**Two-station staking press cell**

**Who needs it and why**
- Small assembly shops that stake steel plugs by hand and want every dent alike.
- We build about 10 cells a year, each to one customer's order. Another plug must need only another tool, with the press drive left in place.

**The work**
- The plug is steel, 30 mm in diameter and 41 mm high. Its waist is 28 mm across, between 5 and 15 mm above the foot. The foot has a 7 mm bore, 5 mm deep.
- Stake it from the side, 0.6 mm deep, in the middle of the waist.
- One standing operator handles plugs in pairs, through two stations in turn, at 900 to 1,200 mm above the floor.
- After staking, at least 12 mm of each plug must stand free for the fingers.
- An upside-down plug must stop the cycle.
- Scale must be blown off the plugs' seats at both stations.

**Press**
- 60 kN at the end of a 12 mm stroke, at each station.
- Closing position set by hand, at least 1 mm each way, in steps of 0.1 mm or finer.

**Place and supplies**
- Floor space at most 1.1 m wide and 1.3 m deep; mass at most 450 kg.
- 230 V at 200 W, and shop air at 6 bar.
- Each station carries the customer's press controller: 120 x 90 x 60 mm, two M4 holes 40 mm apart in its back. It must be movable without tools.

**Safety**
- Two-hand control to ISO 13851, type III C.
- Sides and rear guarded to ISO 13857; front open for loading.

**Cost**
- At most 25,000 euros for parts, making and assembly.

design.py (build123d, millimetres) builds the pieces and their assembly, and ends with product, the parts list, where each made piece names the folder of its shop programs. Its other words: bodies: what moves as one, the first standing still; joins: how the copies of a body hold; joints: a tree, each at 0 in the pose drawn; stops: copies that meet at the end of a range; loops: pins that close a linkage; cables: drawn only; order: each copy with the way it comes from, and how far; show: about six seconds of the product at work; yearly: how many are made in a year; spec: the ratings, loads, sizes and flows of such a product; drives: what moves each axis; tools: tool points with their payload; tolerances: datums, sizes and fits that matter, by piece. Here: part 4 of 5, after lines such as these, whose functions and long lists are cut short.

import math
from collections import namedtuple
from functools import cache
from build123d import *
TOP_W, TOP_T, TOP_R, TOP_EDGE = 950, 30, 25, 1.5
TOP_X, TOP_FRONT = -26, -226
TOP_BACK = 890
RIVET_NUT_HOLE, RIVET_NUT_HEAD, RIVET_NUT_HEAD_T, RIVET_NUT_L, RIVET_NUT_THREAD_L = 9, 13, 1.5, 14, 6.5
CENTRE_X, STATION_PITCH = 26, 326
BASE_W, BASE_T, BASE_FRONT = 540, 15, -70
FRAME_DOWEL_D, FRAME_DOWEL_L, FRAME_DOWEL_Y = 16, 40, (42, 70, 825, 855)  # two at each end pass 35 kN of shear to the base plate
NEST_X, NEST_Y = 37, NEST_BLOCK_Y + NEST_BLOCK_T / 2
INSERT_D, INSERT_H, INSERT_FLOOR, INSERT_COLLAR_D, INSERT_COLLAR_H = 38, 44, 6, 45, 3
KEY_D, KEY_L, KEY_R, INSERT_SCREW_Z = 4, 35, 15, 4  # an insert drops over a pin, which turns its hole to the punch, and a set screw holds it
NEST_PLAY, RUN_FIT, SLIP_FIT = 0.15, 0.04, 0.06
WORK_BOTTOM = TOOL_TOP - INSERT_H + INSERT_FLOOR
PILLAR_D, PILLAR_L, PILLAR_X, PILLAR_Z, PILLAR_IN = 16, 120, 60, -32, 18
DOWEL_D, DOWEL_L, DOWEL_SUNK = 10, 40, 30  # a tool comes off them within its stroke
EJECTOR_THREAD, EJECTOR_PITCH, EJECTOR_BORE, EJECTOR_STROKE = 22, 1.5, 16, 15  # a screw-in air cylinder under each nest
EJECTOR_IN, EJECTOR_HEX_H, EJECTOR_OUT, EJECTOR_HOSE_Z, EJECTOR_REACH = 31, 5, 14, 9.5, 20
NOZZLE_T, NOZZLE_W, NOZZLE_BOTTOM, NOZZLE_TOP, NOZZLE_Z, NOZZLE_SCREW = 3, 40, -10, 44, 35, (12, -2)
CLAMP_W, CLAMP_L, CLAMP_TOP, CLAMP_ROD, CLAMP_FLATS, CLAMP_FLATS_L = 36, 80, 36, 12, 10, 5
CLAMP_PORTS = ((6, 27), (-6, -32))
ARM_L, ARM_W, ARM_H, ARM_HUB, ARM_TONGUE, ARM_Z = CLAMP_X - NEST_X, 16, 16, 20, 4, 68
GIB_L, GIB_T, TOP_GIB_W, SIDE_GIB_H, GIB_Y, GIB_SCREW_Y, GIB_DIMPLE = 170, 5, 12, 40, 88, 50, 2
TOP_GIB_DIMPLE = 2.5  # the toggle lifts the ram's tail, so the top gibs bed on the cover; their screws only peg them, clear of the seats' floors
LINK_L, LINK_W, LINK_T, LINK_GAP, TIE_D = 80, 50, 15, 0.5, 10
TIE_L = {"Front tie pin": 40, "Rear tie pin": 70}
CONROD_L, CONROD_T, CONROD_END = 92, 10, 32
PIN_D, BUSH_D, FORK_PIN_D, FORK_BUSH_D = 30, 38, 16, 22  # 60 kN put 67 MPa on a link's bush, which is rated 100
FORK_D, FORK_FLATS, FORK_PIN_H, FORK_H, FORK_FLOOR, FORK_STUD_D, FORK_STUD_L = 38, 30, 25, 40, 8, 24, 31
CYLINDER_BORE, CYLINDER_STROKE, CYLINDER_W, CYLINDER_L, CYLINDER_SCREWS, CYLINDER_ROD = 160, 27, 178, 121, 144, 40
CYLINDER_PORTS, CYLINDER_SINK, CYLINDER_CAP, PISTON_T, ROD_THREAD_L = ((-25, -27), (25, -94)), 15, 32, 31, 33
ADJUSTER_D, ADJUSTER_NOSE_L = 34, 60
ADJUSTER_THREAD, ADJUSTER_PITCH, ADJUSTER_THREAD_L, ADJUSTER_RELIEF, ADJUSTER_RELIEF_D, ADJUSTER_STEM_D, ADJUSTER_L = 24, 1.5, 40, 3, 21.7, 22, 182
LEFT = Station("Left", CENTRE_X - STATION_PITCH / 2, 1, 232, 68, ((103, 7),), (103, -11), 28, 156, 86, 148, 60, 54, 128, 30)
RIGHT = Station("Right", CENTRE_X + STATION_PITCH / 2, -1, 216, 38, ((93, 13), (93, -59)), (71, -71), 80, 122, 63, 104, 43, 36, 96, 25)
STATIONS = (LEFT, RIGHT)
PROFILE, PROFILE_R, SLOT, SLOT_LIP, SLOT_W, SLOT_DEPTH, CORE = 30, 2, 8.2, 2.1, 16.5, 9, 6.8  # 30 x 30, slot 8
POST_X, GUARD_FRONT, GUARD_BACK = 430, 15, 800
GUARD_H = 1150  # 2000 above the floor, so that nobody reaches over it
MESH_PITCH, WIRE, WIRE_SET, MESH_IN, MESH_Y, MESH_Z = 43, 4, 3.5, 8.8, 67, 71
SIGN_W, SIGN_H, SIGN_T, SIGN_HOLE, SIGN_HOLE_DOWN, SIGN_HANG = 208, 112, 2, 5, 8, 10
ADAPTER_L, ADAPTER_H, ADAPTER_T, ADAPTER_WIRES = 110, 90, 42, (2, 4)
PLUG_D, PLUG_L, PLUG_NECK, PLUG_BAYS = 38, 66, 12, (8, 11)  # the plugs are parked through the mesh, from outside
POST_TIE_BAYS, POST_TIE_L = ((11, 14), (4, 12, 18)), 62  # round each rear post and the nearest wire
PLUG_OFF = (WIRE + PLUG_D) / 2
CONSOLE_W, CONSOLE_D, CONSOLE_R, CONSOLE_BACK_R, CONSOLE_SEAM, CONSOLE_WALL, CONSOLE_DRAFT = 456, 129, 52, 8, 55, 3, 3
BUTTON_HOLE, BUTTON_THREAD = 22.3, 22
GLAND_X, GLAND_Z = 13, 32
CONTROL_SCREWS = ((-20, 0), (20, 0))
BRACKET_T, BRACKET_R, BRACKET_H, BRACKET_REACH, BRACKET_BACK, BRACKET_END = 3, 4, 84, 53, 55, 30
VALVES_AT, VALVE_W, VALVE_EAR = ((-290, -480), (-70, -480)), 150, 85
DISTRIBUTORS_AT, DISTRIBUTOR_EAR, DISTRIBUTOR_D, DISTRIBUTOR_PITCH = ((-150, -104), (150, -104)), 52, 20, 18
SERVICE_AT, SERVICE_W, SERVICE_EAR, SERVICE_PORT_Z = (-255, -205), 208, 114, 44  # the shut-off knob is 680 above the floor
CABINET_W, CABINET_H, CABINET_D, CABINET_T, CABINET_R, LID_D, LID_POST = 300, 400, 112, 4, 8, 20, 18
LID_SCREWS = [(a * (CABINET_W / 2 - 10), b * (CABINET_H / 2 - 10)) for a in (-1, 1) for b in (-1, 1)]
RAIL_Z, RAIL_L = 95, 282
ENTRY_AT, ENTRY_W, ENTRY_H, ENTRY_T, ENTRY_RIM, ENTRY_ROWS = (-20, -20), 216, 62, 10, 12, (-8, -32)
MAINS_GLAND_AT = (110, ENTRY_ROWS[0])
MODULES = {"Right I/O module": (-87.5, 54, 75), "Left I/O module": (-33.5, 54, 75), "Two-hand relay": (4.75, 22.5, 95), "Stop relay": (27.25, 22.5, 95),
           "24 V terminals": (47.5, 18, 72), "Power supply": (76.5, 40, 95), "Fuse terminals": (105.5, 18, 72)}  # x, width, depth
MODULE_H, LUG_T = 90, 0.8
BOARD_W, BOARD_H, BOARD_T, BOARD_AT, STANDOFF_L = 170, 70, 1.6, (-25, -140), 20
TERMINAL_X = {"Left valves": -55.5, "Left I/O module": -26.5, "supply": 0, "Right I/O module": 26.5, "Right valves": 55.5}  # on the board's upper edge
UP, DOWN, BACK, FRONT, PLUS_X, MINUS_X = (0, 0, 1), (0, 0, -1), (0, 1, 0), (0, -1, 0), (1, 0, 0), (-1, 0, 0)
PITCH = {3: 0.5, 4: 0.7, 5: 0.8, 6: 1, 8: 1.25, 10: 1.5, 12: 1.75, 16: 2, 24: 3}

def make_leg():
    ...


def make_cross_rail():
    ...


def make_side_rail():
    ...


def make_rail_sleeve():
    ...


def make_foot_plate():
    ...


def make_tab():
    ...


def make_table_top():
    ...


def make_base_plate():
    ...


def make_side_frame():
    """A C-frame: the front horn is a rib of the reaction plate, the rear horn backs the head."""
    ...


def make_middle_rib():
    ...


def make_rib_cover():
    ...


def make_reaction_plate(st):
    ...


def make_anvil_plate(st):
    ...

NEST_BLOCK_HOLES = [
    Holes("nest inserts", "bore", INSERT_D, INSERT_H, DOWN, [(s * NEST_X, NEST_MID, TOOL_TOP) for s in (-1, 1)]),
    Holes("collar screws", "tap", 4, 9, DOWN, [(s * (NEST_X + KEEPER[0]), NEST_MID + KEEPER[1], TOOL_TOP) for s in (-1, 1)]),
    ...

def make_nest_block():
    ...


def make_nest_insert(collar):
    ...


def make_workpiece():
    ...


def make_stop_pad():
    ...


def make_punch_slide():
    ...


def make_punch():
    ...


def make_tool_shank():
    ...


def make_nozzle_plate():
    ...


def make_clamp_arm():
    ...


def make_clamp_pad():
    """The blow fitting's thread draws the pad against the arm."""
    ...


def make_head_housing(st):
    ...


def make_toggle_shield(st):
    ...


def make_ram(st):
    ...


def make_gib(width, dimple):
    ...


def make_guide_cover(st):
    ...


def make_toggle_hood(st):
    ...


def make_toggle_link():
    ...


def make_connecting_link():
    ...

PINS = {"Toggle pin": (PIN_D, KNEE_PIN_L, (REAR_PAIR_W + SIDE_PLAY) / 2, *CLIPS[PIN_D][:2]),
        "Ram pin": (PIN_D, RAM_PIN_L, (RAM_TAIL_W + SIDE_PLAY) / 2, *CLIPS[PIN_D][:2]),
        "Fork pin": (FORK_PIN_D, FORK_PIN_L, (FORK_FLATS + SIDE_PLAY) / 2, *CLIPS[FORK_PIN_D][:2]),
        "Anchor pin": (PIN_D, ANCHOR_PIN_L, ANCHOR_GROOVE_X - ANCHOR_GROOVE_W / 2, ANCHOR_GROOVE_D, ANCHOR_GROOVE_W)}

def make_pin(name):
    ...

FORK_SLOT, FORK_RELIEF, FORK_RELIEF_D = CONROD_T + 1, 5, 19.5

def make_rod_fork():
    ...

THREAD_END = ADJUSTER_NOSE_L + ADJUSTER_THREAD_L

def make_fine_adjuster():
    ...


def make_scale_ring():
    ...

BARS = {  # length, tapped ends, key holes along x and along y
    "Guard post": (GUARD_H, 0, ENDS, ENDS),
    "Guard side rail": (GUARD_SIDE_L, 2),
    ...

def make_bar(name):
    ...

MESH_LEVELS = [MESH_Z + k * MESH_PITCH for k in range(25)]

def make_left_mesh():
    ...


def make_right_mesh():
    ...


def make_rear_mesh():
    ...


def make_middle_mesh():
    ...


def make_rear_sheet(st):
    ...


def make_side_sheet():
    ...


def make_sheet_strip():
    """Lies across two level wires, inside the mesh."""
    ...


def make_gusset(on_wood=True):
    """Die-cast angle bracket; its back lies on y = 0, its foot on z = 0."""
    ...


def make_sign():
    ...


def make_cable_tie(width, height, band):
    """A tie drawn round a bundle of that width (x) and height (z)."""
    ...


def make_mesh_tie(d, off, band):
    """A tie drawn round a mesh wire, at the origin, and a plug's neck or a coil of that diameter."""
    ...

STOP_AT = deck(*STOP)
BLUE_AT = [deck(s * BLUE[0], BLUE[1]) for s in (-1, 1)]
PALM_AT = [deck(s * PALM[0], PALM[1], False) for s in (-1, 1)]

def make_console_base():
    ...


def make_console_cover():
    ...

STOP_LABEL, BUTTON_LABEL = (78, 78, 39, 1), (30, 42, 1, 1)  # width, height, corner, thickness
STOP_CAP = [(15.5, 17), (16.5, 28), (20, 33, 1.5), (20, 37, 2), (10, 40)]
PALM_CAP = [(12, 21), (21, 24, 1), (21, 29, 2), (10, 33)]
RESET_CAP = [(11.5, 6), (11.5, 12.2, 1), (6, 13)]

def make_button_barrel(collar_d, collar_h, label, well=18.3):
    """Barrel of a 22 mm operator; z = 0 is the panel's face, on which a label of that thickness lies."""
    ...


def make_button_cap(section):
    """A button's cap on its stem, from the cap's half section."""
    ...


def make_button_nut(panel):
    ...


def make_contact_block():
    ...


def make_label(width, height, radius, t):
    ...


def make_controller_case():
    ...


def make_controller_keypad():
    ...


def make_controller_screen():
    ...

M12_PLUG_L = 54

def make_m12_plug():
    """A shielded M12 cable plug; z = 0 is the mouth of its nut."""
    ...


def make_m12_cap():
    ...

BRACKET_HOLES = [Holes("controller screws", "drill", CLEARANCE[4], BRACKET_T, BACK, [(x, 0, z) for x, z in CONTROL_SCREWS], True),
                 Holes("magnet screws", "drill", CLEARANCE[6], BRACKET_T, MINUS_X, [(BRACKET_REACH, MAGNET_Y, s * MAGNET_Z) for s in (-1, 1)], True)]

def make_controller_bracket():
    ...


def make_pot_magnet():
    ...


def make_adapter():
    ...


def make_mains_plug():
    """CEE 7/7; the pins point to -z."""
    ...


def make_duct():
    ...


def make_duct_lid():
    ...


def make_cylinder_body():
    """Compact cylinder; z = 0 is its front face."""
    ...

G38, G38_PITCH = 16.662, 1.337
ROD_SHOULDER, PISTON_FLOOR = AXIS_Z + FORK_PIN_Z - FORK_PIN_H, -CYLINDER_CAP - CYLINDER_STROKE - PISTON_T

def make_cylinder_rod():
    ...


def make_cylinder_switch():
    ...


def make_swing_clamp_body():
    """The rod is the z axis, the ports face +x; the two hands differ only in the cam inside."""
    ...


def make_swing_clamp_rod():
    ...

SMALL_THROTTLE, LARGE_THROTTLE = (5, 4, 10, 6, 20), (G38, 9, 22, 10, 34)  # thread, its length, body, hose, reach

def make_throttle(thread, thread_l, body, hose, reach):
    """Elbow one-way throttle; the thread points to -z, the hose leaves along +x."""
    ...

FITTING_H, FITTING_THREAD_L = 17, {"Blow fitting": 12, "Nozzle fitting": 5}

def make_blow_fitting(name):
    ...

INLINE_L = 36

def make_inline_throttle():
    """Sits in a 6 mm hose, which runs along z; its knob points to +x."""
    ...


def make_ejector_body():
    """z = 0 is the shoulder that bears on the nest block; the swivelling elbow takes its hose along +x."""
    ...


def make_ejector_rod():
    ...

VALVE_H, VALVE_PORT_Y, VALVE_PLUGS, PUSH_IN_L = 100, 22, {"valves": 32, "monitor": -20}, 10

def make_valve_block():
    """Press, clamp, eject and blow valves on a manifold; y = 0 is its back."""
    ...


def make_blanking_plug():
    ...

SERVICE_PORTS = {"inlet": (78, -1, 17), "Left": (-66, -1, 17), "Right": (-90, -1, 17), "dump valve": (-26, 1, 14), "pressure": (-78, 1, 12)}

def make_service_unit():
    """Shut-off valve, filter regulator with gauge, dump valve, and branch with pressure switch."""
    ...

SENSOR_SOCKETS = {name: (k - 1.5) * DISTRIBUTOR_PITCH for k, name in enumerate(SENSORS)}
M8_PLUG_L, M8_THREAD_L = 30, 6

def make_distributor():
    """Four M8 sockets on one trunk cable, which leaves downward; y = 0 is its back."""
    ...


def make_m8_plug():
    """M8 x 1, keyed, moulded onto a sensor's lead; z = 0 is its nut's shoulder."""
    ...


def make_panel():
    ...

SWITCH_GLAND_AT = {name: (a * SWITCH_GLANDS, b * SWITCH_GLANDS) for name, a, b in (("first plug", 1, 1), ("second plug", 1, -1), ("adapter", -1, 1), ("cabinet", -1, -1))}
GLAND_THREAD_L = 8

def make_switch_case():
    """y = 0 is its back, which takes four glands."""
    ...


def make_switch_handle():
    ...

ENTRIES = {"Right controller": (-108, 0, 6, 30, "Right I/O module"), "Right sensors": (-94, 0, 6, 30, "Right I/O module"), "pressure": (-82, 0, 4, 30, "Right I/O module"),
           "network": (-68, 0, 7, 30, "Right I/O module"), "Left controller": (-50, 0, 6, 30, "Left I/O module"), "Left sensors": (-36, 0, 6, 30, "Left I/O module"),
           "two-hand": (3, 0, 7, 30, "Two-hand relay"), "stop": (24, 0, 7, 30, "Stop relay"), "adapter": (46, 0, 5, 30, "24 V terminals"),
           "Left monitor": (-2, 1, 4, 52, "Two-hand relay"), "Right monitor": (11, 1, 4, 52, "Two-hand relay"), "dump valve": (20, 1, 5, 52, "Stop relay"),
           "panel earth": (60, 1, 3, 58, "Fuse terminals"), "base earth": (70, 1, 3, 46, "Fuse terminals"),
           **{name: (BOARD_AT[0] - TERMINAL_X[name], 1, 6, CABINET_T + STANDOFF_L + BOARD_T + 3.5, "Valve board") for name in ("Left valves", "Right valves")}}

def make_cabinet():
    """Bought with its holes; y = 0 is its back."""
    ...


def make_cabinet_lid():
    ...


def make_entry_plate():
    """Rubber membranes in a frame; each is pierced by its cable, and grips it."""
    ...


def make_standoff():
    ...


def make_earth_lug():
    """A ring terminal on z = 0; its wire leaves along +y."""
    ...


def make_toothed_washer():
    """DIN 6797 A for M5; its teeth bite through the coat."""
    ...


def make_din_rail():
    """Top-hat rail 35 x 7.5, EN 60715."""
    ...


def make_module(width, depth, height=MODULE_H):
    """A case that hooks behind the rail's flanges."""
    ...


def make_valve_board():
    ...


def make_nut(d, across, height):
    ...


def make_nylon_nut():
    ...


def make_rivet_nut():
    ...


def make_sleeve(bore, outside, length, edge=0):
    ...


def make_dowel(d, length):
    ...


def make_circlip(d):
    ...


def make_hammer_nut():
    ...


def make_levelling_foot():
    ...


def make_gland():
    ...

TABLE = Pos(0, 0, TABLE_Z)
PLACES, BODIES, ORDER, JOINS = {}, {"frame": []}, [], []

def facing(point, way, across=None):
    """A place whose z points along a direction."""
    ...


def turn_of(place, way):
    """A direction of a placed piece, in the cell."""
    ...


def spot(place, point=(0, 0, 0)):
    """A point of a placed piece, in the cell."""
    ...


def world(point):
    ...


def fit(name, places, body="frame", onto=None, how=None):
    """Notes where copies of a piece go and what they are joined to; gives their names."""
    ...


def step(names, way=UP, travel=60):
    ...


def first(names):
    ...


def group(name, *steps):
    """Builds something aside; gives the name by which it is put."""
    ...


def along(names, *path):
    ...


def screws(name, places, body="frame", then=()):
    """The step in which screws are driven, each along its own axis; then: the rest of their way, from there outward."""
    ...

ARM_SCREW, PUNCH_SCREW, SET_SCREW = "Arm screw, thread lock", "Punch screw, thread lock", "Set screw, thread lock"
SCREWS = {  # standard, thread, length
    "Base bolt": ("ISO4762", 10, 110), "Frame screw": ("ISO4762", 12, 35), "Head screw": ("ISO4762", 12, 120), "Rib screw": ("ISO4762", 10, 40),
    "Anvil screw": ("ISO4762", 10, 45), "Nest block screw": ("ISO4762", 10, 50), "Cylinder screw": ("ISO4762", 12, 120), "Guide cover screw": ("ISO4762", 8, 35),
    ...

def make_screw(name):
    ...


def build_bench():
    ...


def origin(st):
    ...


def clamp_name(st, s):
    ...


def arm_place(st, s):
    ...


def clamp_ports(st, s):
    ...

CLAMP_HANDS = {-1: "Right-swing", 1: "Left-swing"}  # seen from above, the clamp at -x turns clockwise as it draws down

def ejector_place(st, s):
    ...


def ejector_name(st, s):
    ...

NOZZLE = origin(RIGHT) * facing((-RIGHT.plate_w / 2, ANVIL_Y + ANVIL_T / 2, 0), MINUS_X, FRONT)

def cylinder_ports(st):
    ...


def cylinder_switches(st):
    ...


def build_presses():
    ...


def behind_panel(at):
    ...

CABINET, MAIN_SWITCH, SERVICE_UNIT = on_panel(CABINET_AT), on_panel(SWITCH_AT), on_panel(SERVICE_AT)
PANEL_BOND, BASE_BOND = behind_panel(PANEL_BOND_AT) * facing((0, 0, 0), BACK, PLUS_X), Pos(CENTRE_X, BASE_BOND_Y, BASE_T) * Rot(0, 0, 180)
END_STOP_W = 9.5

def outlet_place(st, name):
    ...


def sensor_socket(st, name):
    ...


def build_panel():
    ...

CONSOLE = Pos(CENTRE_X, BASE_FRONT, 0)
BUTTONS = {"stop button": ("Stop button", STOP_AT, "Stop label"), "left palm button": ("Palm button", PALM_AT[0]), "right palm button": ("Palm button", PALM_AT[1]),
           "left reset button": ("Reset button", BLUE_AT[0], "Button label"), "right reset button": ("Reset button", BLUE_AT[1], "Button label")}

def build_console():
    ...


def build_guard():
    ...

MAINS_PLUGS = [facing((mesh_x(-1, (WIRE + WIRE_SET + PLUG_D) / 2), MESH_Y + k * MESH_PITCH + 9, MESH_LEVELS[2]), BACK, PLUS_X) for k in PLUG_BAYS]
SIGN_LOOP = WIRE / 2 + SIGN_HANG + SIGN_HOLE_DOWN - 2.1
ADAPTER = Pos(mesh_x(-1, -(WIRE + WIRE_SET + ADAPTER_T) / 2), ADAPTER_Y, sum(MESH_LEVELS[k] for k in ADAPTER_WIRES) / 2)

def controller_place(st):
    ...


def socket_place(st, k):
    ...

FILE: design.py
def build_controller(st):
    at, inward = controller_place(st), (st.inward, 0, 0)
    bracket = at * Rot(0, 90 - 90 * st.inward, 0)
    poles = [bracket * facing(p, PLUS_X) for p in BRACKET_HOLES[1].points]
    magnets = fit("Pot magnet", poles, onto=[f"{st.side} anvil plate-1"], how="magnet")
    unit = fit("Controller case", [at]) + fit("Controller keypad", [at]) + fit("Controller screen", [at])
    ORDER.append(along(group(
        f"{st.side.lower()} controller", first(fit("Controller bracket", [bracket])), step(magnets, inward, 10),
        screws("Button screw M6", [p * facing((0, 0, -BRACKET_T), DOWN) for p in poles]), step(unit, turn_of(at, FRONT), 20),
        screws("Button screw M4", [at * facing((x, BRACKET_T, z), BACK) for x, z in CONTROL_SCREWS]),
        step(fit("M12 plug", [socket_place(st, 0)]) + fit("M12 cap", [socket_place(st, 1)]), turn_of(at, DOWN), 15)), (0, 0, 200), (st.inward * 100, 0, 0), (0, -450, 0)))


build_bench()
build_presses()
build_console()
build_panel()
build_guard()
for station in STATIONS:
    build_controller(station)
INLINE_THROTTLES = [facing((-4, 180, 90), (0.3, 1, -0.1), (0, 0.1, 1)), facing((32, 262, 98), (0.25, 1, 0), UP)]
COIL_R, COIL_BUNDLE = 118, 32
COIL_AT = (-303, GUARD_BACK + COIL_BUNDLE, MESH_LEVELS[8] - COIL_R)
ORDER.append(along(fit("Inline throttle", INLINE_THROTTLES), (10, -40, 0), (0, 0, 400)))
ORDER.append({"put": fit("Coil tie", [Pos(COIL_AT[0], GUARD_BACK - WIRE_SET / 2, MESH_LEVELS[8]) * Rot(0, 0, 90)], onto=["Rear mesh-1"], how="tie"), "in_place": "tied"})
# The parts are dropped in by hand; the ejectors lift them 15 mm, to be taken by the fingers
ORDER.append(step([fit("Workpiece", [origin(RIGHT) * Pos(s * NEST_X, NEST_Y, WORK_BOTTOM)], ejector_name(RIGHT, s), [f"Ejector rod-{k}"], "rests")[0]
                   for s, k in ((-1, 3), (1, 4))], UP, 45))

# ================================================================ cables and hoses
CABLES = []
BEND = 3.5  # radius, in diameters
BLACK, GREY = "black rubber", "#8c867a plastic"
BLACK_HOSE, PALE_HOSE, BLUE_HOSE = "black plastic air hose", "#d8d2b0 plastic air hose", "#1478d2 plastic air hose"


def rounded_run(d, corners):
    """Points and directions of straight runs that are joined by bends."""
    points = [Vector(p) for p in corners]
    ways = [(b - a).normalized() for a, b in zip(points, points[1:])]
    run = [(points[0], ways[0])]
    for p, a, b in zip(points[1:], ways, ways[1:]):
        back = BEND * d * math.tan(math.radians(a.get_angle(b)) / 2)
        run += [(p - a * back, a), (p + b * back, b)] if back > 0.01 else []
    return [*run, (points[-1], ways[-1])]


def free_run(points, start, end):
    """Points and directions of a length that stands or hangs free."""
    points = [Vector(p) for p in points]
    return list(zip(points, [Vector(start), *[((b - a).normalized() + (c - b).normalized()).normalized() for a, b, c in zip(points, points[1:], points[2:])], Vector(end)]))


def cable(d, finish, run, start_on="frame"):
    CABLES.append({"d": d, "finish": finish, "through": [["frame" if k else start_on, world(tuple(p)), [round(v, 4) for v in way]] for k, (p, way) in enumerate(run)]})


def lay(d, finish, *corners):
    cable(d, finish, rounded_run(d, corners))


def drop(x, y, z, lane, target):
    """Down through a way in the top, across at a height of its own, and down onto its target."""
    return (x, y, z), (x, y, lane), (*target[:2], lane), target


def outlet(st, name):
    return spot(outlet_place(st, name), (0, 0, PUSH_IN_L))


def module_terminal(name, dx, y, side=-1):
    """A terminal on a module's lower or upper face, in the cabinet."""
    return MODULES[name][0] + dx, y, RAIL_Z + side * MODULE_H / 2


def board_terminal(name):
    """The mouth of a terminal on the valve board, in the cabinet."""
    return BOARD_AT[0] - TERMINAL_X[name], CABINET_T + STANDOFF_L + BOARD_T + 3.5, BOARD_AT[1] + BOARD_H / 2 - 3


def entry(name):
    """From behind the panel, through the entry plate, to the cable's terminal."""
    x, row, _, depth, target = ENTRIES[name]
    z, end = ENTRY_ROWS[row], board_terminal(name) if target == "Valve board" else module_terminal(target, x - MODULES[target][0], depth)
    across = []
    if target == "Fuse terminals":
        end = module_terminal(target, 0, depth)
        across = [(end[0], depth, z)]
    return [spot(CABINET, p) for p in ((x, -STANDS[name], z), (x, depth, z), *across, end)]


def sensor_plug(st, name):
    return [spot(sensor_socket(st, name), (0, 0, M8_PLUG_L + out)) for out in (STANDS[f"{st.side} {name}"], 0)]

def service_port(name):
    x, side, _ = SERVICE_PORTS[name]
    return spot(SERVICE_UNIT, (x, 4, side * SERVICE_PORT_Z))


def switch_gland(name):
    x, z = SWITCH_GLAND_AT[name]
    return [spot(MAIN_SWITCH, (x, y, z)) for y in (-STANDS[f"{name} gland"], GLAND_THREAD_L + 12)]


def hose_end(place, throttle):
    return spot(place, (throttle[4] - 8, 0, 0.8 * throttle[2]))


# Each run's x and y where it goes down through the top, and the height at which it turns forward under it
WAYS = {
    "left outer clamp in": (-279, 528, -238), "left outer clamp out": (-290, 514, -140), "left outer ejector": (-261, 534, -370), "left outer switch": (-267, 526, -96),
    "Left controller": (-302, 512, -92), "left inner clamp in": (-6, 526, -140), "left inner clamp out": (-6, 510, -258), "left inner ejector": (4, 538, -320),
    "left inner switch": (4, 548, -184), "right inner clamp in": (58, 510, -286), "right inner clamp out": (58, 526, -350), "right inner ejector": (48, 538, -320),
    "right inner switch": (48, 548, -384), "right outer clamp in": (331, 528, -302), "right outer clamp out": (342, 514, -375), "right outer ejector": (313, 534, -396),
    "right outer switch": (321, 526, -94), "Right controller": (354, 512, -92), "blow 1": (14, 524, -168), "blow 2": (26, 536, -290), "nozzle": (38, 524, -390),
    "two-hand": (17, 494, -214), "stop": (35, 494, -142), "adapter": (-306, 532, -130), "base earth": (CENTRE_X, 547, -282)}
# The heights at which the runs cross that begin under the top or pass over its edge
LANES = {
    "Left press": -382, "Left return": -330, "Right press": -370, "Right return": -246, "Left piston up": -90, "Left piston down": -100, "Right piston up": -90,
    "Right piston down": -102, "first plug": -296, "second plug": -122, "adapter cord": -158, "network": -216}
# How far behind its plug, gland or entry each run turns; for the two supplies, the y at which they go down
STANDS = {
    "Right controller": 75, "Right sensors": 132, "pressure": 180, "network": 45, "Left controller": 123, "Left sensors": 96, "two-hand": 63, "stop": 48, "adapter": 60,
    "Left monitor": 72, "Right monitor": 63, "dump valve": 87, "panel earth": 120, "base earth": 51, "Left valves": 66, "Right valves": 45, "Left outer switch": 30,
    "Left inner switch": 116, "Left piston up": 24, "Left piston down": 18, "Right outer switch": 50, "Right inner switch": 34, "Right piston up": 30,
    "Right piston down": 116, "first plug gland": 45, "second plug gland": 51, "adapter gland": 80, "cabinet gland": 57, "mains": 51, "Left supply": 150,
    "Right supply": 140}


def way_down(name, z, target):
    x, y, lane = WAYS[name]
    return drop(x, y, z, lane, target)


def way_forward(name, z, end):
    """Down through a way in the top, and straight on to the last corners of the run."""
    x, y, lane = WAYS[name]
    return (x, y, z), (x, y, lane), *end


def run_clamp(st, s):
    """A clamp's two hoses, its switch's lead and the hose of the ejector beside it."""
    inner, where = s == st.inward, clamp_name(st, s).removesuffix(" clamp")
    floor, side = BASE_T if inner else 0, where.split()[1]
    for k, (port, what) in enumerate(zip(clamp_ports(st, s), ("in", "out"))):
        x, y, z = hose_end(port, SMALL_THROTTLE)
        low, name = floor + 22 - 9 * k + 16 * (y > NEST_Y), f"{where} clamp {what}"
        lay(6, BLACK_HOSE, (x, y, z), (x, y, low), (x, 300, low), (WAYS[name][0], 460, low), *way_down(name, low, outlet(st, f"{side} {what}")))
    start = [spot(ejector_place(st, s), (x, 0, -EJECTOR_HOSE_Z)) for x in (EJECTOR_REACH - 8, 99 - NEST_X)]
    (x, y, _), low, name = start[-1], BASE_T + 2.2 + 41 * inner, f"{where} ejector"
    lay(4, BLACK_HOSE, *start, (x, y, low), (x, 330, low), (WAYS[name][0], 470 if inner else 410, low), *way_down(name, low, outlet(st, f"{side} ejector")))
    (x, y, z), low, name = spot(origin(st), (s * 104, NEST_Y + 8, CLAMP_TOP - CLAMP_L)), BASE_T + 6 + 42 * inner, f"{where} switch"
    lay(3, BLACK, (x, y, z), (x, y, low), (x, 330, low), (WAYS[name][0], 470 if inner else 410, low), *way_forward(name, low, sensor_plug(st, f"{side} switch")))


def run_station(st):
    for s in (-1, 1):
        run_clamp(st, s)
    for port, name in zip(cylinder_ports(st), ("return", "press")):
        lay(10, BLUE_HOSE, *drop(*hose_end(port, LARGE_THROTTLE), LANES[f"{st.side} {name}"], outlet(st, name)))
    for at, name in zip(cylinder_switches(st), ("piston up", "piston down")):
        x, y, z = spot(at, (0, -2.5, -10))
        lay(3, BLACK, (x, y, z), (x, y, LANES[f"{st.side} {name}"]), *sensor_plug(st, name))
    plug, name = socket_place(st, 0), f"{st.side} controller"
    start, way = Vector(spot(plug, (0, 0, M12_PLUG_L - 8))), Vector(turn_of(plug, UP))
    knee, x = start + way * 20, start.X
    lay(6, GREY, start, knee + way * 8, (x - st.inward * 12, knee.Y + 12, 4), (x - st.inward * 20, 137, 4), (x, 346, 4), (WAYS[name][0], 440, 26), *way_forward(name, 26, entry(name)))
    for (what, z), d, out in zip(VALVE_PLUGS.items(), (6, 4), (24, 16)):
        (x, y, z), end = spot(behind_panel(VALVES_AT[st is RIGHT]), (VALVE_W / 2 + 12, VALVE_PORT_Y, z)), entry(f"{st.side} {what}")
        lay(d, GREY, (x, y, z), (x + out, y, z), (x + out, end[0][1] + 30, z), *end)
    (x, y, z), end = spot(behind_panel(DISTRIBUTORS_AT[st is RIGHT]), (0, DISTRIBUTOR_D / 2 + 2, -23)), entry(f"{st.side} sensors")
    lay(6, GREY, (x, y, z), (x, y, z - 22), (x, end[0][1] + 30, z - 22), *end)


def run_blow_air():
    """The two pale hoses arch over the left station; the third reaches the right station's nozzle through two throttles."""
    arches = {"blow 1": (-1, [(-172, 260, 321), (-89, 260, 396), (-20, 262, 378), (16, 290, 322), (24, 330, 240), (8, 335, 150)]),
              "blow 2": (1, [(-72, 252, 315), (-30, 260, 366), (14, 270, 345), (33, 310, 280), (32, 335, 205), (20, 345, 140)])}
    for name, (s, arch) in arches.items():
        start, (x, *_) = spot(arm_place(LEFT, s), (ARM_L, 0, ARM_Z + ARM_H + FITTING_H - 8)), WAYS[name]
        rest = rounded_run(6, [(x, 400, 80), *way_down(name, 80, outlet(LEFT, name))])
        cable(6, PALE_HOSE, free_run([start, *arch, rest[0][0]], UP, BACK) + rest[1:], clamp_name(LEFT, s))
    start = spot(NOZZLE, (0, NOZZLE_Z, NOZZLE_T + FITTING_H - 8))
    ends = [(Vector(spot(at, (0, 0, s * INLINE_L / 2))), Vector(turn_of(at, UP))) for at in INLINE_THROTTLES for s in (-1, 1)]
    rest = rounded_run(6, [(WAYS["nozzle"][0], 380, 66), *way_down("nozzle", 66, outlet(RIGHT, "blow 1"))])
    cable(6, PALE_HOSE, free_run([start, (26, 163, 186), (-4, 160, 156), (-11, 146, 118), ends[0][0]], MINUS_X, ends[0][1]) + ends[1:] + rest)


def run_console():
    ends = {name: spot(CONSOLE * at, (0, 19, -38)) for name, (_, at, *_) in BUTTONS.items()}
    for s, name, button in ((-1, "two-hand", "left palm button"), (1, "stop", "stop button")):
        x, (bx, by, bz) = CENTRE_X + s * GLAND_X, ends[button]
        inside = [spot(CONSOLE * PALM_AT[0], (9.8, 10, -38)), (x, BASE_FRONT - 37, GLAND_Z)] if s < 0 else [(bx + 5, by, bz), (x, BASE_FRONT - 28, GLAND_Z)]
        lay(7, GREY, *inside, (x, -38, GLAND_Z), (WAYS[name][0], -4, GLAND_Z), *way_forward(name, GLAND_Z, entry(name)))
    front = [spot(CONSOLE * at, (s * -5, -19, -38)) for s, at in zip((-1, 1), PALM_AT)]
    lay(4, GREY, front[0], (front[0][0], BASE_FRONT - 108, 24), (front[1][0], BASE_FRONT - 108, 24), front[1])
    for s, at in zip((-1, 1), BLUE_AT):
        lay(4, GREY, spot(CONSOLE * STOP_AT, (s * 9.8, 12, -36)), spot(CONSOLE * at, (-s * 9.8, -12, -40)))


def run_supply():
    """Both mains cords leave through the mesh and pass over the top's left edge to the main switch."""
    edge, side = TOP_X - TOP_W / 2 - 10, ADAPTER.position.X
    for at, bay, name in zip(MAINS_PLUGS, PLUG_BAYS, ("first plug", "second plug")):
        (x, y, z), gap = spot(at, (0, 0, PLUG_L)), MESH_Y + (bay + 2.5) * MESH_PITCH
        lay(7, BLACK, (x, y, z), (x, gap, z), (edge, gap, z - 85), (edge, gap, LANES[name]), *switch_gland(name))
    _, back, high = spot(ADAPTER, (0, ADAPTER_L / 2 + 14, 0))
    lay(6, BLACK, (side, back, high), (side, back + 24, high), (edge, back + 24, 60), (edge, back + 24, LANES["adapter cord"]), (edge + 80, back - 40, LANES["adapter cord"]), *switch_gland("adapter"))
    x, z = MAINS_GLAND_AT
    lay(7, BLACK, *switch_gland("cabinet")[::-1], *[spot(CABINET, p) for p in ((x, -STANDS["mains"], z), (x, 34, z), module_terminal("Fuse terminals", x - MODULES["Fuse terminals"][0], 34))])
    gap, low = MESH_Y + 12.5 * MESH_PITCH, (PROFILE + MESH_Z) / 2
    lay(5, BLACK, spot(ADAPTER, (0, -ADAPTER_L / 2 - 14, 0)), (side, gap, high), (side, gap, low), (WAYS["adapter"][0], gap, low), *way_forward("adapter", low, entry("adapter")))
    x, y, out = POST_X + 9, GUARD_BACK - PROFILE, TOP_X + TOP_W / 2 + 8  # the line to the works' network comes down in the right rear post's ties
    lay(7, BLACK, (out, y, GUARD_H), (x, y, GUARD_H - 90), (x, y, 130), (out, y, 50), (out, y, LANES["network"]), *entry("network"))
    for st, at in zip(STATIONS, VALVES_AT):
        (x, y, z), end = service_port(st.side), spot(behind_panel(at), (0, VALVE_PORT_Y, -VALVE_H / 2 - 10))
        lay(10, BLUE_HOSE, (x, y, z), *drop(x, STANDS[f"{st.side} supply"], z, end[2] - 50, end))
    for name in ("dump valve", "pressure"):
        (x, y, z), end = service_port(name), entry(name)
        lay(ENTRIES[name][2], BLACK, (x, y, z), (x, end[0][1] + 30, z), *end)
    inlet = service_port("inlet")
    turns = [(Vector(COIL_AT) + Vector(COIL_R * math.sin(a), 10.5 * (k / 8 - 1), COIL_R * math.cos(a)), Vector(math.cos(a), 0.014, -math.sin(a)).normalized())
             for k in range(-2, 19) for a in [k * math.pi / 4]]
    x, y, z = turns[-1][0]
    cable(10, BLACK_HOSE, turns + rounded_run(10, [(x, y, z), (x, y, 240), (x, TOP_BACK + 20, 150), (x, TOP_BACK + 20, inlet[2]), (inlet[0], 600, inlet[2]), inlet])[1:])


def run_cabinet():
    blue, earth = "#203c96 plastic", "green and yellow plastic"

    def link(a, b, lane, finish=blue, d=2.5):
        lay(d, finish, *[spot(CABINET, p) for p in (a, (*a[:2], lane), (*b[:2], lane), b)])

    def over(a, b, y, lift=12, finish=blue, d=2.5):
        """Joins the upper faces of two modules; each end is its name and the place on it."""
        link(module_terminal(*a, y, 1), module_terminal(*b, y, 1), RAIL_Z + MODULE_H / 2 + lift, finish, d)

    over(("Fuse terminals", 4), ("Power supply", 0), 30, 16, BLACK, 4)
    over(("Power supply", -10), ("Stop relay", 5), 86)  # 24 V
    over(("Power supply", -10), ("24 V terminals", 0), 44)  # the two supplies' 0 V
    over(("Stop relay", -2), ("Two-hand relay", 2), 74)  # both channels
    over(("24 V terminals", 0), ("Left I/O module", 20), 20, 12, GREY, 3)
    over(("Stop relay", 0), ("Left I/O module", 12), 34, 12, GREY, 3)  # stop and reset signals
    over(("Two-hand relay", 0), ("Left I/O module", 12), 56)  # start signal
    over(("Left I/O module", -15), ("Right I/O module", 5), 40, 16, GREY, 4)  # supply, and the signals that both stations read
    x, y, z = board_terminal("supply")
    for k, (name, dx, depth) in enumerate((("Two-hand relay", -6, 72), ("Two-hand relay", 4, 80), ("Stop relay", 0, 88), ("Power supply", -10, 94))):  # A, B, the other valves' rail, 0 V
        link(module_terminal(name, dx, depth), (x + (1.5 - k) * 3.5, y, z), -52 - 8 * k)
    for st in STATIONS:
        name = f"{st.side} I/O module"
        link(module_terminal(name, 16, 62), board_terminal(name), -92 if st is LEFT else -70, GREY, 3)
    (x, y, z), end = spot(PANEL_BOND, (0, 18, 3)), entry("panel earth")
    lay(3, earth, (x, y, z), (x, y, z - 14), (x, end[0][1], z - 14), *end)
    x, y, z = spot(BASE_BOND, (0, 18, 3))
    lay(3, earth, (x, y, z), *way_forward("base earth", z, entry("base earth")))


for station in STATIONS:
    run_station(station)
run_blow_air()
run_console()
run_supply()
run_cabinet()


def put(name, piece):
    return [TABLE * place * piece for place in PLACES[name]]


if __name__ == "__main__":
    assembly = Compound(children=[
        *put("Leg", make_leg()),  # Leg
        *put("Side rail", make_side_rail()),  # Side rail
        *put("Cross rail", make_cross_rail()),  # Cross rail
        *put("Rail sleeve", make_rail_sleeve()),  # Rail sleeve
        *put("Foot plate", make_foot_plate()),  # Foot plate
        *put("Tab", make_tab()),  # Tab
        *put("Levelling foot", make_levelling_foot()),  # Levelling foot
        *put("Foot nut", make_nut(16, 24, 14.8)),  # Foot nut
        *put("Table top", make_table_top()),  # Table top
        *put("Base plate", make_base_plate()),  # Base plate
        *put("Side frame", make_side_frame()),  # Side frame
        *put("Middle rib", make_middle_rib()),  # Middle rib
        *put("Rib cover", make_rib_cover()),  # Rib cover
        *put("Left reaction plate", make_reaction_plate(LEFT)),  # Left reaction plate
        *put("Right reaction plate", make_reaction_plate(RIGHT)),  # Right reaction plate
        *put("Left anvil plate", make_anvil_plate(LEFT)),  # Left anvil plate
        *put("Right anvil plate", make_anvil_plate(RIGHT)),  # Right anvil plate
        *put("Left head housing", make_head_housing(LEFT)),  # Left head housing
        *put("Right head housing", make_head_housing(RIGHT)),  # Right head housing
        *put("Left ram", make_ram(LEFT)),  # Left ram
        *put("Right ram", make_ram(RIGHT)),  # Right ram
        *put("Left guide cover", make_guide_cover(LEFT)),  # Left guide cover
        *put("Right guide cover", make_guide_cover(RIGHT)),  # Right guide cover
        *put("Left toggle hood", make_toggle_hood(LEFT)),  # Left toggle hood
        *put("Right toggle hood", make_toggle_hood(RIGHT)),  # Right toggle hood
        *put("Left toggle shield", make_toggle_shield(LEFT)),  # Left toggle shield
        *put("Right toggle shield", make_toggle_shield(RIGHT)),  # Right toggle shield
        *put("Top gib", make_gib(TOP_GIB_W, TOP_GIB_DIMPLE)),  # Top gib
        *put("Side gib", make_gib(SIDE_GIB_H, GIB_DIMPLE)),  # Side gib
        *put("Toggle link", make_toggle_link()),  # Toggle link
        *put("Connecting link", make_connecting_link()),  # Connecting link
        *put("Toggle pin", make_pin("Toggle pin")),  # Toggle pin
        *put("Ram pin", make_pin("Ram pin")),  # Ram pin
        *put("Anchor pin", make_pin("Anchor pin")),  # Anchor pin
        *put("Rod fork", make_rod_fork()),  # Rod fork
        *put("Fine adjuster", make_fine_adjuster()),  # Fine adjuster
        *put("Scale ring", make_scale_ring()),  # Scale ring
        *put("Tool shank", make_tool_shank()),  # Tool shank
        *put("Link bush", make_sleeve(PIN_D, BUSH_D, LINK_T, 0.4)),  # Link bush
        *put("Knee bush", make_sleeve(PIN_D, BUSH_D, CONROD_T, 0.4)),  # Knee bush
        *put("Fork bush", make_sleeve(FORK_PIN_D, FORK_BUSH_D, CONROD_T, 0.3)),  # Fork bush
        *put("Fork pin", make_pin("Fork pin")),  # Fork pin
        *put("Front tie pin", make_dowel(TIE_D, TIE_L["Front tie pin"])),  # Front tie pin
        *put("Rear tie pin", make_dowel(TIE_D, TIE_L["Rear tie pin"])),  # Rear tie pin
        *put("Circlip", make_circlip(PIN_D)),  # Circlip
        *put("Fork circlip", make_circlip(FORK_PIN_D)),  # Fork circlip
        *put("Nest block", make_nest_block()),  # Nest block
        *put("Nest insert", make_nest_insert(0)),  # Nest insert
        *put("Collared nest insert", make_nest_insert(INSERT_COLLAR_H)),  # Collared nest insert
        *put("Stop pad", make_stop_pad()),  # Stop pad
        *put("Punch slide", make_punch_slide()),  # Punch slide
        *put("Punch", make_punch()),  # Punch
        *put("Guide pillar", make_dowel(PILLAR_D, PILLAR_L)),  # Guide pillar
        *put("Guide bush", make_sleeve(PILLAR_D + RUN_FIT, 22, 25, 0.4)),  # Guide bush
        *put("Dowel", make_dowel(DOWEL_D, DOWEL_L)),  # Dowel
        *put("Frame dowel", make_dowel(FRAME_DOWEL_D, FRAME_DOWEL_L)),  # Frame dowel
        *put("Insert key", make_dowel(KEY_D, KEY_L)),  # Insert key
        *put("Ejector body", make_ejector_body()),  # Ejector body
        *put("Ejector rod", make_ejector_rod()),  # Ejector rod
        *put("Nozzle plate", make_nozzle_plate()),  # Nozzle plate
        *put("Workpiece", make_workpiece()),  # Workpiece
        *put("Left-swing clamp body", make_swing_clamp_body()),  # Left-swing clamp body
        *put("Right-swing clamp body", make_swing_clamp_body()),  # Right-swing clamp body
        *put("Left-swing clamp rod", make_swing_clamp_rod()),  # Left-swing clamp rod
        *put("Right-swing clamp rod", make_swing_clamp_rod()),  # Right-swing clamp rod
        *put("Clamp arm", make_clamp_arm()),  # Clamp arm
        *put("Clamp pad", make_clamp_pad()),  # Clamp pad
        *put("Blow fitting", make_blow_fitting("Blow fitting")),  # Blow fitting
        *put("Nozzle fitting", make_blow_fitting("Nozzle fitting")),  # Nozzle fitting
        *put("Inline throttle", make_inline_throttle()),  # Inline throttle
        *put("Clamp throttle", make_throttle(*SMALL_THROTTLE)),  # Clamp throttle
        *put("Air cylinder body", make_cylinder_body()),  # Air cylinder body
        *put("Air cylinder piston", make_cylinder_rod()),  # Air cylinder piston
        *put("Air cylinder switch", make_cylinder_switch()),  # Air cylinder switch
        *put("Cylinder throttle", make_throttle(*LARGE_THROTTLE)),  # Cylinder throttle
        *put("Panel", make_panel()),  # Panel
        *put("Valve block", make_valve_block()),  # Valve block
        *put("Blanking plug", make_blanking_plug()),  # Blanking plug
        *put("Service unit", make_service_unit()),  # Service unit
        *put("Sensor distributor", make_distributor()),  # Sensor distributor
        *put("M8 plug", make_m8_plug()),  # M8 plug
        *put("Cabinet", make_cabinet()),  # Cabinet
        *put("Cabinet lid", make_cabinet_lid()),  # Cabinet lid
        *put("Entry plate", make_entry_plate()),  # Entry plate
        *put("Earth lug", make_earth_lug()),  # Earth lug
        *put("Toothed lock washer", make_toothed_washer()),  # Toothed lock washer
        *put("Earth screw", make_screw("Earth screw")),  # Earth screw
        *put("Top-hat rail", make_din_rail()),  # Top-hat rail
        *put("End stop", make_module(END_STOP_W, 30, 46)),  # End stop
        *put("Left I/O module", make_module(*MODULES["Left I/O module"][1:])),  # Left I/O module
        *put("Right I/O module", make_module(*MODULES["Right I/O module"][1:])),  # Right I/O module
        *put("Two-hand relay", make_module(*MODULES["Two-hand relay"][1:])),  # Two-hand relay
        *put("Stop relay", make_module(*MODULES["Stop relay"][1:])),  # Stop relay
        *put("24 V terminals", make_module(*MODULES["24 V terminals"][1:])),  # 24 V terminals
        *put("Power supply", make_module(*MODULES["Power supply"][1:])),  # Power supply
        *put("Fuse terminals", make_module(*MODULES["Fuse terminals"][1:])),  # Fuse terminals
        *put("Valve board", make_valve_board()),  # Valve board
        *put("Standoff", make_standoff()),  # Standoff
        *put("Main switch case", make_switch_case()),  # Main switch case
        *put("Main switch handle", make_switch_handle()),  # Main switch handle
        *put("Cable duct", make_duct()),  # Cable duct
        *put("Cable duct lid", make_duct_lid()),  # Cable duct lid
        *put("Console base", make_console_base()),  # Console base
        *put("Console cover", make_console_cover()),  # Console cover
        *put("Cable gland", make_gland()),  # Cable gland
        *put("Stop label", make_label(*STOP_LABEL)),  # Stop label
        *put("Button label", make_label(*BUTTON_LABEL)),  # Button label
        *put("Stop button barrel", make_button_barrel(29.5, 11, STOP_LABEL[3])),  # Stop button barrel
        *put("Stop button cap", make_button_cap(STOP_CAP)),  # Stop button cap
        *put("Stop button nut", make_button_nut(CONSOLE_WALL)),  # Stop button nut
        *put("Stop button contacts", make_contact_block()),  # Stop button contacts
        *put("Palm button barrel", make_button_barrel(30, 16, 0)),  # Palm button barrel
        *put("Palm button cap", make_button_cap(PALM_CAP)),  # Palm button cap
        *put("Palm button nut", make_button_nut(CONSOLE_WALL)),  # Palm button nut
        *put("Palm button contacts", make_contact_block()),  # Palm button contacts
        *put("Reset button barrel", make_button_barrel(29.5, 11, BUTTON_LABEL[3], 23.3)),  # Reset button barrel
        *put("Reset button cap", make_button_cap(RESET_CAP)),  # Reset button cap
        *put("Reset button nut", make_button_nut(CONSOLE_WALL)),  # Reset button nut
        *put("Reset button contacts", make_contact_block()),  # Reset button contacts
        *put("Guard post", make_bar("Guard post")),  # Guard post
        *put("Guard side rail", make_bar("Guard side rail")),  # Guard side rail
        *put("Guard cross rail", make_bar("Guard cross rail")),  # Guard cross rail
        *put("Portal beam", make_bar("Portal beam")),  # Portal beam
        *put("Portal upright", make_bar("Portal upright")),  # Portal upright
        *put("Mullion", make_bar("Mullion")),  # Mullion
        *put("Middle sill", make_bar("Middle sill")),  # Middle sill
        *put("Left sill", make_bar("Left sill")),  # Left sill
        *put("Right sill", make_bar("Right sill")),  # Right sill
        *put("Left mesh", make_left_mesh()),  # Left mesh
        *put("Right mesh", make_right_mesh()),  # Right mesh
        *put("Rear mesh", make_rear_mesh()),  # Rear mesh
        *put("Middle mesh", make_middle_mesh()),  # Middle mesh
        *put("Left rear sheet", make_rear_sheet(LEFT)),  # Left rear sheet
        *put("Right rear sheet", make_rear_sheet(RIGHT)),  # Right rear sheet
        *put("Side sheet", make_side_sheet()),  # Side sheet
        *put("Sheet strip", make_sheet_strip()),  # Sheet strip
        *put("Gusset", make_gusset()),  # Gusset
        *put("Portal gusset", make_gusset(False)),  # Portal gusset
        *put("Post tie", make_cable_tie(PROFILE, POST_TIE_L, 4.8)),  # Post tie
        *put("Hammer nut", make_hammer_nut()),  # Hammer nut
        *put("Sign", make_sign()),  # Sign
        *put("Sign tie", make_cable_tie(WIRE + SIGN_T, SIGN_LOOP, 2.5)),  # Sign tie
        *put("Mains adapter", make_adapter()),  # Mains adapter
        *put("Adapter tie", make_cable_tie(ADAPTER_T + WIRE + WIRE_SET, ADAPTER_H, 4.8)),  # Adapter tie
        *put("Coil tie", make_mesh_tie(COIL_BUNDLE, COIL_BUNDLE + WIRE_SET / 2, 4.8)),  # Coil tie
        *put("Controller case", make_controller_case()),  # Controller case
        *put("Controller keypad", make_controller_keypad()),  # Controller keypad
        *put("Controller screen", make_controller_screen()),  # Controller screen
        *put("Controller bracket", make_controller_bracket()),  # Controller bracket
        *put("Pot magnet", make_pot_magnet()),  # Pot magnet
        *put("M12 plug", make_m12_plug()),  # M12 plug
        *put("M12 cap", make_m12_cap()),  # M12 cap
        *put("Mains plug", make_mains_plug()),  # Mains plug
        *put("Plug tie", make_mesh_tie(PLUG_NECK, PLUG_OFF, 2.5)),  # Plug tie
        *put("Washer M10", make_sleeve(10.5, 20, 2)),  # Washer M10
        *put("Lock nut M10", make_nylon_nut()),  # Lock nut M10
        *put("Rivet nut", make_rivet_nut()),  # Rivet nut
        *put("Washer M6", make_sleeve(6.4, 12, 1.6)),  # Washer M6
        *put("Base bolt", make_screw("Base bolt")),  # Base bolt
        *put("Frame screw", make_screw("Frame screw")),  # Frame screw
        *put("Head screw", make_screw("Head screw")),  # Head screw
        *put("Rib screw", make_screw("Rib screw")),  # Rib screw
        *put("Anvil screw", make_screw("Anvil screw")),  # Anvil screw
        *put("Nest block screw", make_screw("Nest block screw")),  # Nest block screw
        *put("Cylinder screw", make_screw("Cylinder screw")),  # Cylinder screw
        *put("Guide cover screw", make_screw("Guide cover screw")),  # Guide cover screw
        *put("Hood screw", make_screw("Hood screw")),  # Hood screw
        *put("Lock screw", make_screw("Lock screw")),  # Lock screw
        *put(ARM_SCREW, make_screw(ARM_SCREW)),  # Arm screw, thread lock
        *put("Console screw", make_screw("Console screw")),  # Console screw
        *put("Clamp screw", make_screw("Clamp screw")),  # Clamp screw
        *put("Rib cover screw", make_screw("Rib cover screw")),  # Rib cover screw
        *put("Console lid screw", make_screw("Console lid screw")),  # Console lid screw
        *put("Profile screw", make_screw("Profile screw")),  # Profile screw
        *put("Gusset screw", make_screw("Gusset screw")),  # Gusset screw
        *put("Sheet screw", make_screw("Sheet screw")),  # Sheet screw
        *put("Button screw M6", make_screw("Button screw M6")),  # Button screw M6
        *put("Button screw M5", make_screw("Button screw M5")),  # Button screw M5
        *put("Button screw M4", make_screw("Button screw M4")),  # Button screw M4
        *put("Cabinet lid screw", make_screw("Cabinet lid screw")),  # Cabinet lid screw
        *put("Insert screw", make_screw("Insert screw")),  # Insert screw
        *put("Panel screw", make_screw("Panel screw")),  # Panel screw
        *put("Board screw", make_screw("Board screw")),  # Board screw
        *put("Gib screw", make_screw("Gib screw")),  # Gib screw
        *put("Gib lock screw", make_screw("Gib lock screw")),  # Gib lock screw
        *put(PUNCH_SCREW, make_screw(PUNCH_SCREW)),  # Punch screw, thread lock
        *put(SET_SCREW, make_screw(SET_SCREW)),  # Set screw, thread lock
        *put("Wood screw", make_screw("Wood screw")),  # Wood screw
    ])

# ================================================================ the product
def made(folder, material, finish, **more):
    return {"folder": folder, "material": material, "finish": finish, **more}


def bought(name, material, finish, grams, **more):
    return {"bought": name, "material": material, "finish": finish, "grams": grams, **more}


def thread(male, d, start, end, pitch=None):
    return {"male": male, "d": d, "pitch": pitch or PITCH[d], "from": list(start), "to": list(end)}


def bore_thread(d, at, way, depth, pitch=None):
    return thread(False, d, at, [a + w * depth for a, w in zip(at, way)], pitch)


def stud_thread(d, z0, z1, pitch=None):
    return [thread(True, d, (0, 0, z0), (0, 0, z1), pitch)]


def operator(name, what, barrel, cap):
    """The four parts of a 22 mm operator."""
    return {f"{name} barrel": bought(what, "PA6", barrel, 14, threads=stud_thread(BUTTON_THREAD, -0.5, -12, 1.5)), f"{name} cap": bought(what, "PC", cap, 10),
            f"{name} nut": bought(what, "PA6", "grey plastic", 4, threads=[bore_thread(BUTTON_THREAD, (0, 0, -CONSOLE_WALL), DOWN, 5, 1.5)]),
            f"{name} contacts": bought(what, "PA6", "grey plastic", 28)}


S235, S355, C45, ALLOY, TOOL_STEEL = "mild steel S235", "structural steel S355", "steel C45", "alloy steel 42CrMo4", "tool steel O1"
BENCH_PAINT, HEAD_PAINT, CONSOLE_GREY, PLATE_STEEL = "#c9cbc8 paint", "#d9d6c8 paint", "#cfd0cd plastic", "#6e6a60 steel"
CYLINDER = "compact air cylinder 160 x 27, double-acting, with two magnetic position switches"
SWING_CLAMP = "pneumatic swing clamp cylinder, bore 20, stroke 30, {} 45 degrees, with two-point magnetic position switch"
EJECTOR = "screw-in air cylinder M22 x 1.5, bore 16, stroke 15, spring return, with throttled swivel elbow for 4 mm tube"
ISOLATOR = "enclosed main switch, 4-pole, 230 V 16 A, padlockable, IP65, with earth terminal"
ENCLOSURE = "polycarbonate enclosure 300 x 400 x 132, IP66, lid with gasket"
CONTROLLER = "press controller with 2.8 inch touchscreen, 24 V 3 A, CAN, IP54"
TWO_HAND_CONSOLE = "two-hand control console with hoods, for five 22 mm buttons"
DUCT_NAME = "slotted cable duct 38 x 38 with lid, PVC"
MESH = "welded wire mesh panel, 43 pitch, 4 mm wire, powder-coated"
BUSH, BUSH_METAL = "solid bush {}, graphite-plugged, 100 MPa when swinging", ("high-tensile bronze CuZn25Al5", "bronze")
PIECES = {
    "Leg": made("leg", S235, BENCH_PAINT), "Side rail": made("side_rail", S235, BENCH_PAINT), "Cross rail": made("cross_rail", S235, BENCH_PAINT),
    "Rail sleeve": made("rail_sleeve", S235, BENCH_PAINT), "Foot plate": made("foot_plate", S235, BENCH_PAINT), "Tab": made("tab", S235, BENCH_PAINT), "Table top": made("table_top", "plywood", "#d9a558 varnished plywood"),
    "Base plate": made("base_plate", S235, PLATE_STEEL), "Side frame": made("side_frame", S355, PLATE_STEEL), "Middle rib": made("middle_rib", S355, PLATE_STEEL),
    "Rib cover": made("rib_cover", "galvanised steel DX51D", "zinc steel"),
    **{f"{st.side} {what}": made(f"{st.side} {what}".lower().replace(" ", "_"), material, finish) for st in STATIONS for what, material, finish in (
        ("reaction plate", C45, PLATE_STEEL), ("anvil plate", C45, "steel"), ("head housing", "cast iron", HEAD_PAINT), ("guide cover", "cast iron", HEAD_PAINT),
        ("toggle hood", "aluminium A356", HEAD_PAINT), ("toggle shield", "galvanised steel DX51D", "zinc steel"),
        ("rear sheet", "galvanised steel DX51D", "zinc steel"))},
    "Side sheet": made("side_sheet", "galvanised steel DX51D", "zinc steel"), "Sheet strip": made("sheet_strip", S235, "zinc steel"),
    **{f"{st.side} ram": made(f"{st.side.lower()}_ram", ALLOY, "ground steel", threads=[bore_thread(ADJUSTER_THREAD, (0, 0, 0), BACK, 44, ADJUSTER_PITCH)]) for st in STATIONS},
    "Top gib": made("top_gib", "phosphor bronze", "bronze"), "Side gib": made("side_gib", "phosphor bronze", "bronze"),
    "Toggle link": made("toggle_link", ALLOY, "steel"), "Connecting link": made("connecting_link", ALLOY, "steel"),
    **{name: made(name.lower().replace(" ", "_"), ALLOY, "ground steel") for name in PINS},

    "Rod fork": made("rod_fork", C45, "steel", threads=stud_thread(FORK_STUD_D, -FORK_RELIEF, -FORK_STUD_L)),
    "Fine adjuster": made("fine_adjuster", ALLOY, "steel", threads=stud_thread(ADJUSTER_THREAD, ADJUSTER_NOSE_L + ADJUSTER_RELIEF, THREAD_END, ADJUSTER_PITCH)),
    "Scale ring": made("scale_ring", C45, "steel"), "Tool shank": made("tool_shank", ALLOY, "steel"),
    "Nest block": made("nest_block", C45, "steel", threads=[bore_thread(h.d, p, UP, h.depth, h.pitch) for h in NEST_BLOCK_HOLES if h.pitch for p in h.points]),
    "Punch slide": made("punch_slide", C45, "steel"),
    "Nest insert": made("nest_insert", TOOL_STEEL, "ground steel"), "Collared nest insert": made("collared_nest_insert", TOOL_STEEL, "blackened steel"),
    "Stop pad": made("stop_pad", TOOL_STEEL, "ground steel"), "Punch": made("punch", TOOL_STEEL, "ground steel"), "Nozzle plate": made("nozzle_plate", "stainless steel 304", "stainless steel"),
    "Workpiece": bought("steel plug 30 x 41, the part that is staked", "steel", "blackened steel", 225, prop=True),
    "Clamp arm": made("clamp_arm", "aluminium 6061-T6", "aluminium"), "Clamp pad": made("clamp_pad", "acetal (POM)", "white plastic"),
    **{name: made(name.lower().replace(" ", "_"), "aluminium 6063-T6", "anodised aluminium") for name in BARS},
    "Sign": made("sign", "acrylic", "white plastic"), "Controller bracket": made("controller_bracket", "aluminium 5052-H32", "aluminium"),
    "Panel": made("panel", "aluminium 5052-H32", "aluminium"), "Valve board": made("valve_board", "FR4", "green"),

    **{name: {"bought": f"{standard} {'' if standard == 'WOOD' else 'M'}{d}x{length}", "finish": "zinc steel" if standard in ("ISO7380", "WOOD") else "blackened steel"}
       for name, (standard, d, length) in SCREWS.items()},
    "Washer M10": {"bought": "ISO7089 M10"}, "Washer M6": {"bought": "ISO7089 M6"}, "Lock nut M10": {"bought": "ISO7040 M10"}, "Foot nut": {"bought": "ISO4032 M16"},
    "Cable gland": {"bought": "GLAND M16"}, **{name: {"bought": f"ISO2338 {TIE_D}x{length}"} for name, length in TIE_L.items()},
    "Dowel": {"bought": "ISO2338 10x40"}, "Frame dowel": {"bought": "ISO2338 16x40"}, "Insert key": {"bought": "ISO2338 4x35"},
    "Standoff": bought("hexagon standoff M3 x 20, male and female", "brass", "nickel", 4, threads=[*stud_thread(3, 0, -10), bore_thread(3, (0, 0, STANDOFF_L), DOWN, 8)]),
    "Rivet nut": bought("blind rivet nut M6, flat head, sheet 0.5-3, steel", "zinc steel", "zinc steel", 4.3, threads=[bore_thread(6, (0, 0, -RIVET_NUT_L), UP, RIVET_NUT_THREAD_L)]),
    "Guide pillar": bought("guide pillar 16 x 120, hardened and ground, DIN 9825", "hardened steel, 60 HRC", "ground steel", 188),
    "Guide bush": bought("sintered bronze bush 16 x 22 x 25", "sintered bronze SINT-A50, oil-soaked", "bronze", 30),
    "Link bush": bought(BUSH.format("30 x 38 x 15"), *BUSH_METAL, 45), "Knee bush": bought(BUSH.format("30 x 38 x 10"), *BUSH_METAL, 30),
    "Fork bush": bought(BUSH.format("16 x 22 x 10"), *BUSH_METAL, 13),
    "Fork circlip": bought("shaft circlip DIN 471 16 x 1, groove 15.2 x 1.1", "spring steel", "blackened spring steel", 0.7, flexible=True),
    "Circlip": bought("shaft circlip DIN 471 30 x 1.5, groove 28.6 x 1.6", "spring steel", "blackened spring steel", 3.2, flexible=True),
    "Hammer nut": bought("hammer nut for profile 30, slot 8, M6, steel", "mild steel", "zinc steel", 3.2, threads=[bore_thread(6, (0, 0, 1.6), DOWN, 5.8)]),
    "Levelling foot": bought("levelling foot M16 x 80, base 80, 800 kg", "steel", "zinc steel", 220, threads=stud_thread(16, 0, 80)),
    "Gusset": bought("angle bracket 28 x 28 for profile 30, die-cast", "aluminium A380", "aluminium", 22),
    "Portal gusset": bought("angle bracket 28 x 28 for profile 30, die-cast, two holes for M6", "aluminium A380", "aluminium", 22),
    "Post tie": bought("cable tie 4.8 x 250, nylon, 220 N", "pa66", "black plastic", 1.3, flexible=True),
    "Sign tie": bought("cable tie 2.5 x 100, nylon, 80 N", "pa66", "natural white nylon", 0.3, flexible=True),
    "Plug tie": bought("cable tie 2.5 x 160, nylon, 80 N", "pa66", "black plastic", 0.5, flexible=True),
    "Adapter tie": bought("cable tie 4.8 x 370, nylon, 220 N", "pa66", "black plastic", 2, flexible=True),
    "Coil tie": bought("cable tie 4.8 x 200, nylon, 220 N", "pa66", "black plastic", 1, flexible=True),
    "Left mesh": bought(f"{MESH}, 773 x 1108", "steel", "black paint", 3760), "Right mesh": bought(f"{MESH}, 773 x 1108, other hand", "steel", "black paint", 3760),
    "Rear mesh": bought(f"{MESH}, 848 x 1108, notched", "steel", "black paint", 3610), "Middle mesh": bought(f"{MESH}, 82 x 231", "steel", "black paint", 85),
    "Air cylinder body": bought(CYLINDER, "aluminium", "anodised aluminium", 7000, threads=[bore_thread(G38, (x, CYLINDER_W / 2, z), FRONT, 11, G38_PITCH) for x, z in CYLINDER_PORTS]),
    "Air cylinder piston": bought(CYLINDER, "steel", "chrome", 2400, threads=[bore_thread(FORK_STUD_D, (0, 0, ROD_SHOULDER), DOWN, ROD_THREAD_L)]),
    "Air cylinder switch": bought(CYLINDER, "PA6", "black plastic", 5),
    "Cylinder throttle": bought("one-way throttle elbow G3/8, 10 mm tube, 10 bar", "brass", "nickel", 85, threads=stud_thread(G38, 0, -LARGE_THROTTLE[1], G38_PITCH)),
    **{f"{hand} clamp body": bought(SWING_CLAMP.format(hand.lower()), "aluminium", "anodised aluminium", 230, threads=[bore_thread(5, (CLAMP_W / 2, y, z), MINUS_X, 5) for y, z in CLAMP_PORTS])
       for hand in CLAMP_HANDS.values()},
    **{f"{hand} clamp rod": bought(SWING_CLAMP.format(hand.lower()), "steel", "chrome", 75, threads=[bore_thread(6, (0, 0, ARM_Z + CLAMP_FLATS_L), DOWN, 17)]) for hand in CLAMP_HANDS.values()},
    "Ejector body": bought(EJECTOR, "brass", "nickel", 75, threads=stud_thread(EJECTOR_THREAD, 0, EJECTOR_IN, EJECTOR_PITCH)), "Ejector rod": bought(EJECTOR, "stainless steel", "stainless steel", 17),
    "Clamp throttle": bought("one-way throttle elbow M5, 6 mm tube, 10 bar", "brass", "nickel", 12, threads=stud_thread(5, 0, -SMALL_THROTTLE[1])),
    "Inline throttle": bought("in-line one-way throttle for 6 mm tube, push-in, 10 bar", "PBT", "#14265a plastic", 9),
    **{name: bought(f"push-in pneumatic fitting M6, thread {length} long, 6 mm tube, straight, 10 bar", "aluminium", "#1478d2 paint", 4, threads=stud_thread(6, 0, -length))
       for name, length in FITTING_THREAD_L.items()},
    "Valve block": bought("valve block 24 V: 5/2 press safety valve with two coils and two spool switches, 5/2 clamp valve with spring return, 3/2 eject valve and 3/2 blow valve, 2 W a coil", "aluminium", "anodised aluminium", 2100),
    "Blanking plug": bought("blanking plug for a 6 mm push-in fitting", "PBT", "black plastic", 1),
    "Service unit": bought("air service unit G3/8: lockable shut-off valve, filter regulator, gauge, monitored two-channel dump valve 24 V 2 x 2 W, and pressure switch", "aluminium", "grey paint", 2000),
    "Sensor distributor": bought("passive sensor distributor, four M8 sockets of 4 pins, with trunk cable, IP67", "PBT", "black plastic", 70,
                                 threads=[bore_thread(8, (x, DISTRIBUTOR_D, 0), FRONT, M8_THREAD_L + 1, 1) for x in SENSOR_SOCKETS.values()]),
    "M8 plug": bought("M8 cable plug, 4 pins, moulded onto its lead", "PUR", "black plastic", 5, threads=stud_thread(8, 0, -M8_THREAD_L, 1)),
    "Cabinet": bought(ENCLOSURE, "PC", "grey plastic", 1300, threads=[
        *[bore_thread(5, (x, CABINET_D, z), FRONT, 14) for x, z in LID_SCREWS], bore_thread(16, (MAINS_GLAND_AT[0], 0, MAINS_GLAND_AT[1]), BACK, CABINET_T, 1.5)]),
    "Cabinet lid": bought(ENCLOSURE, "PC", "grey plastic", 700),
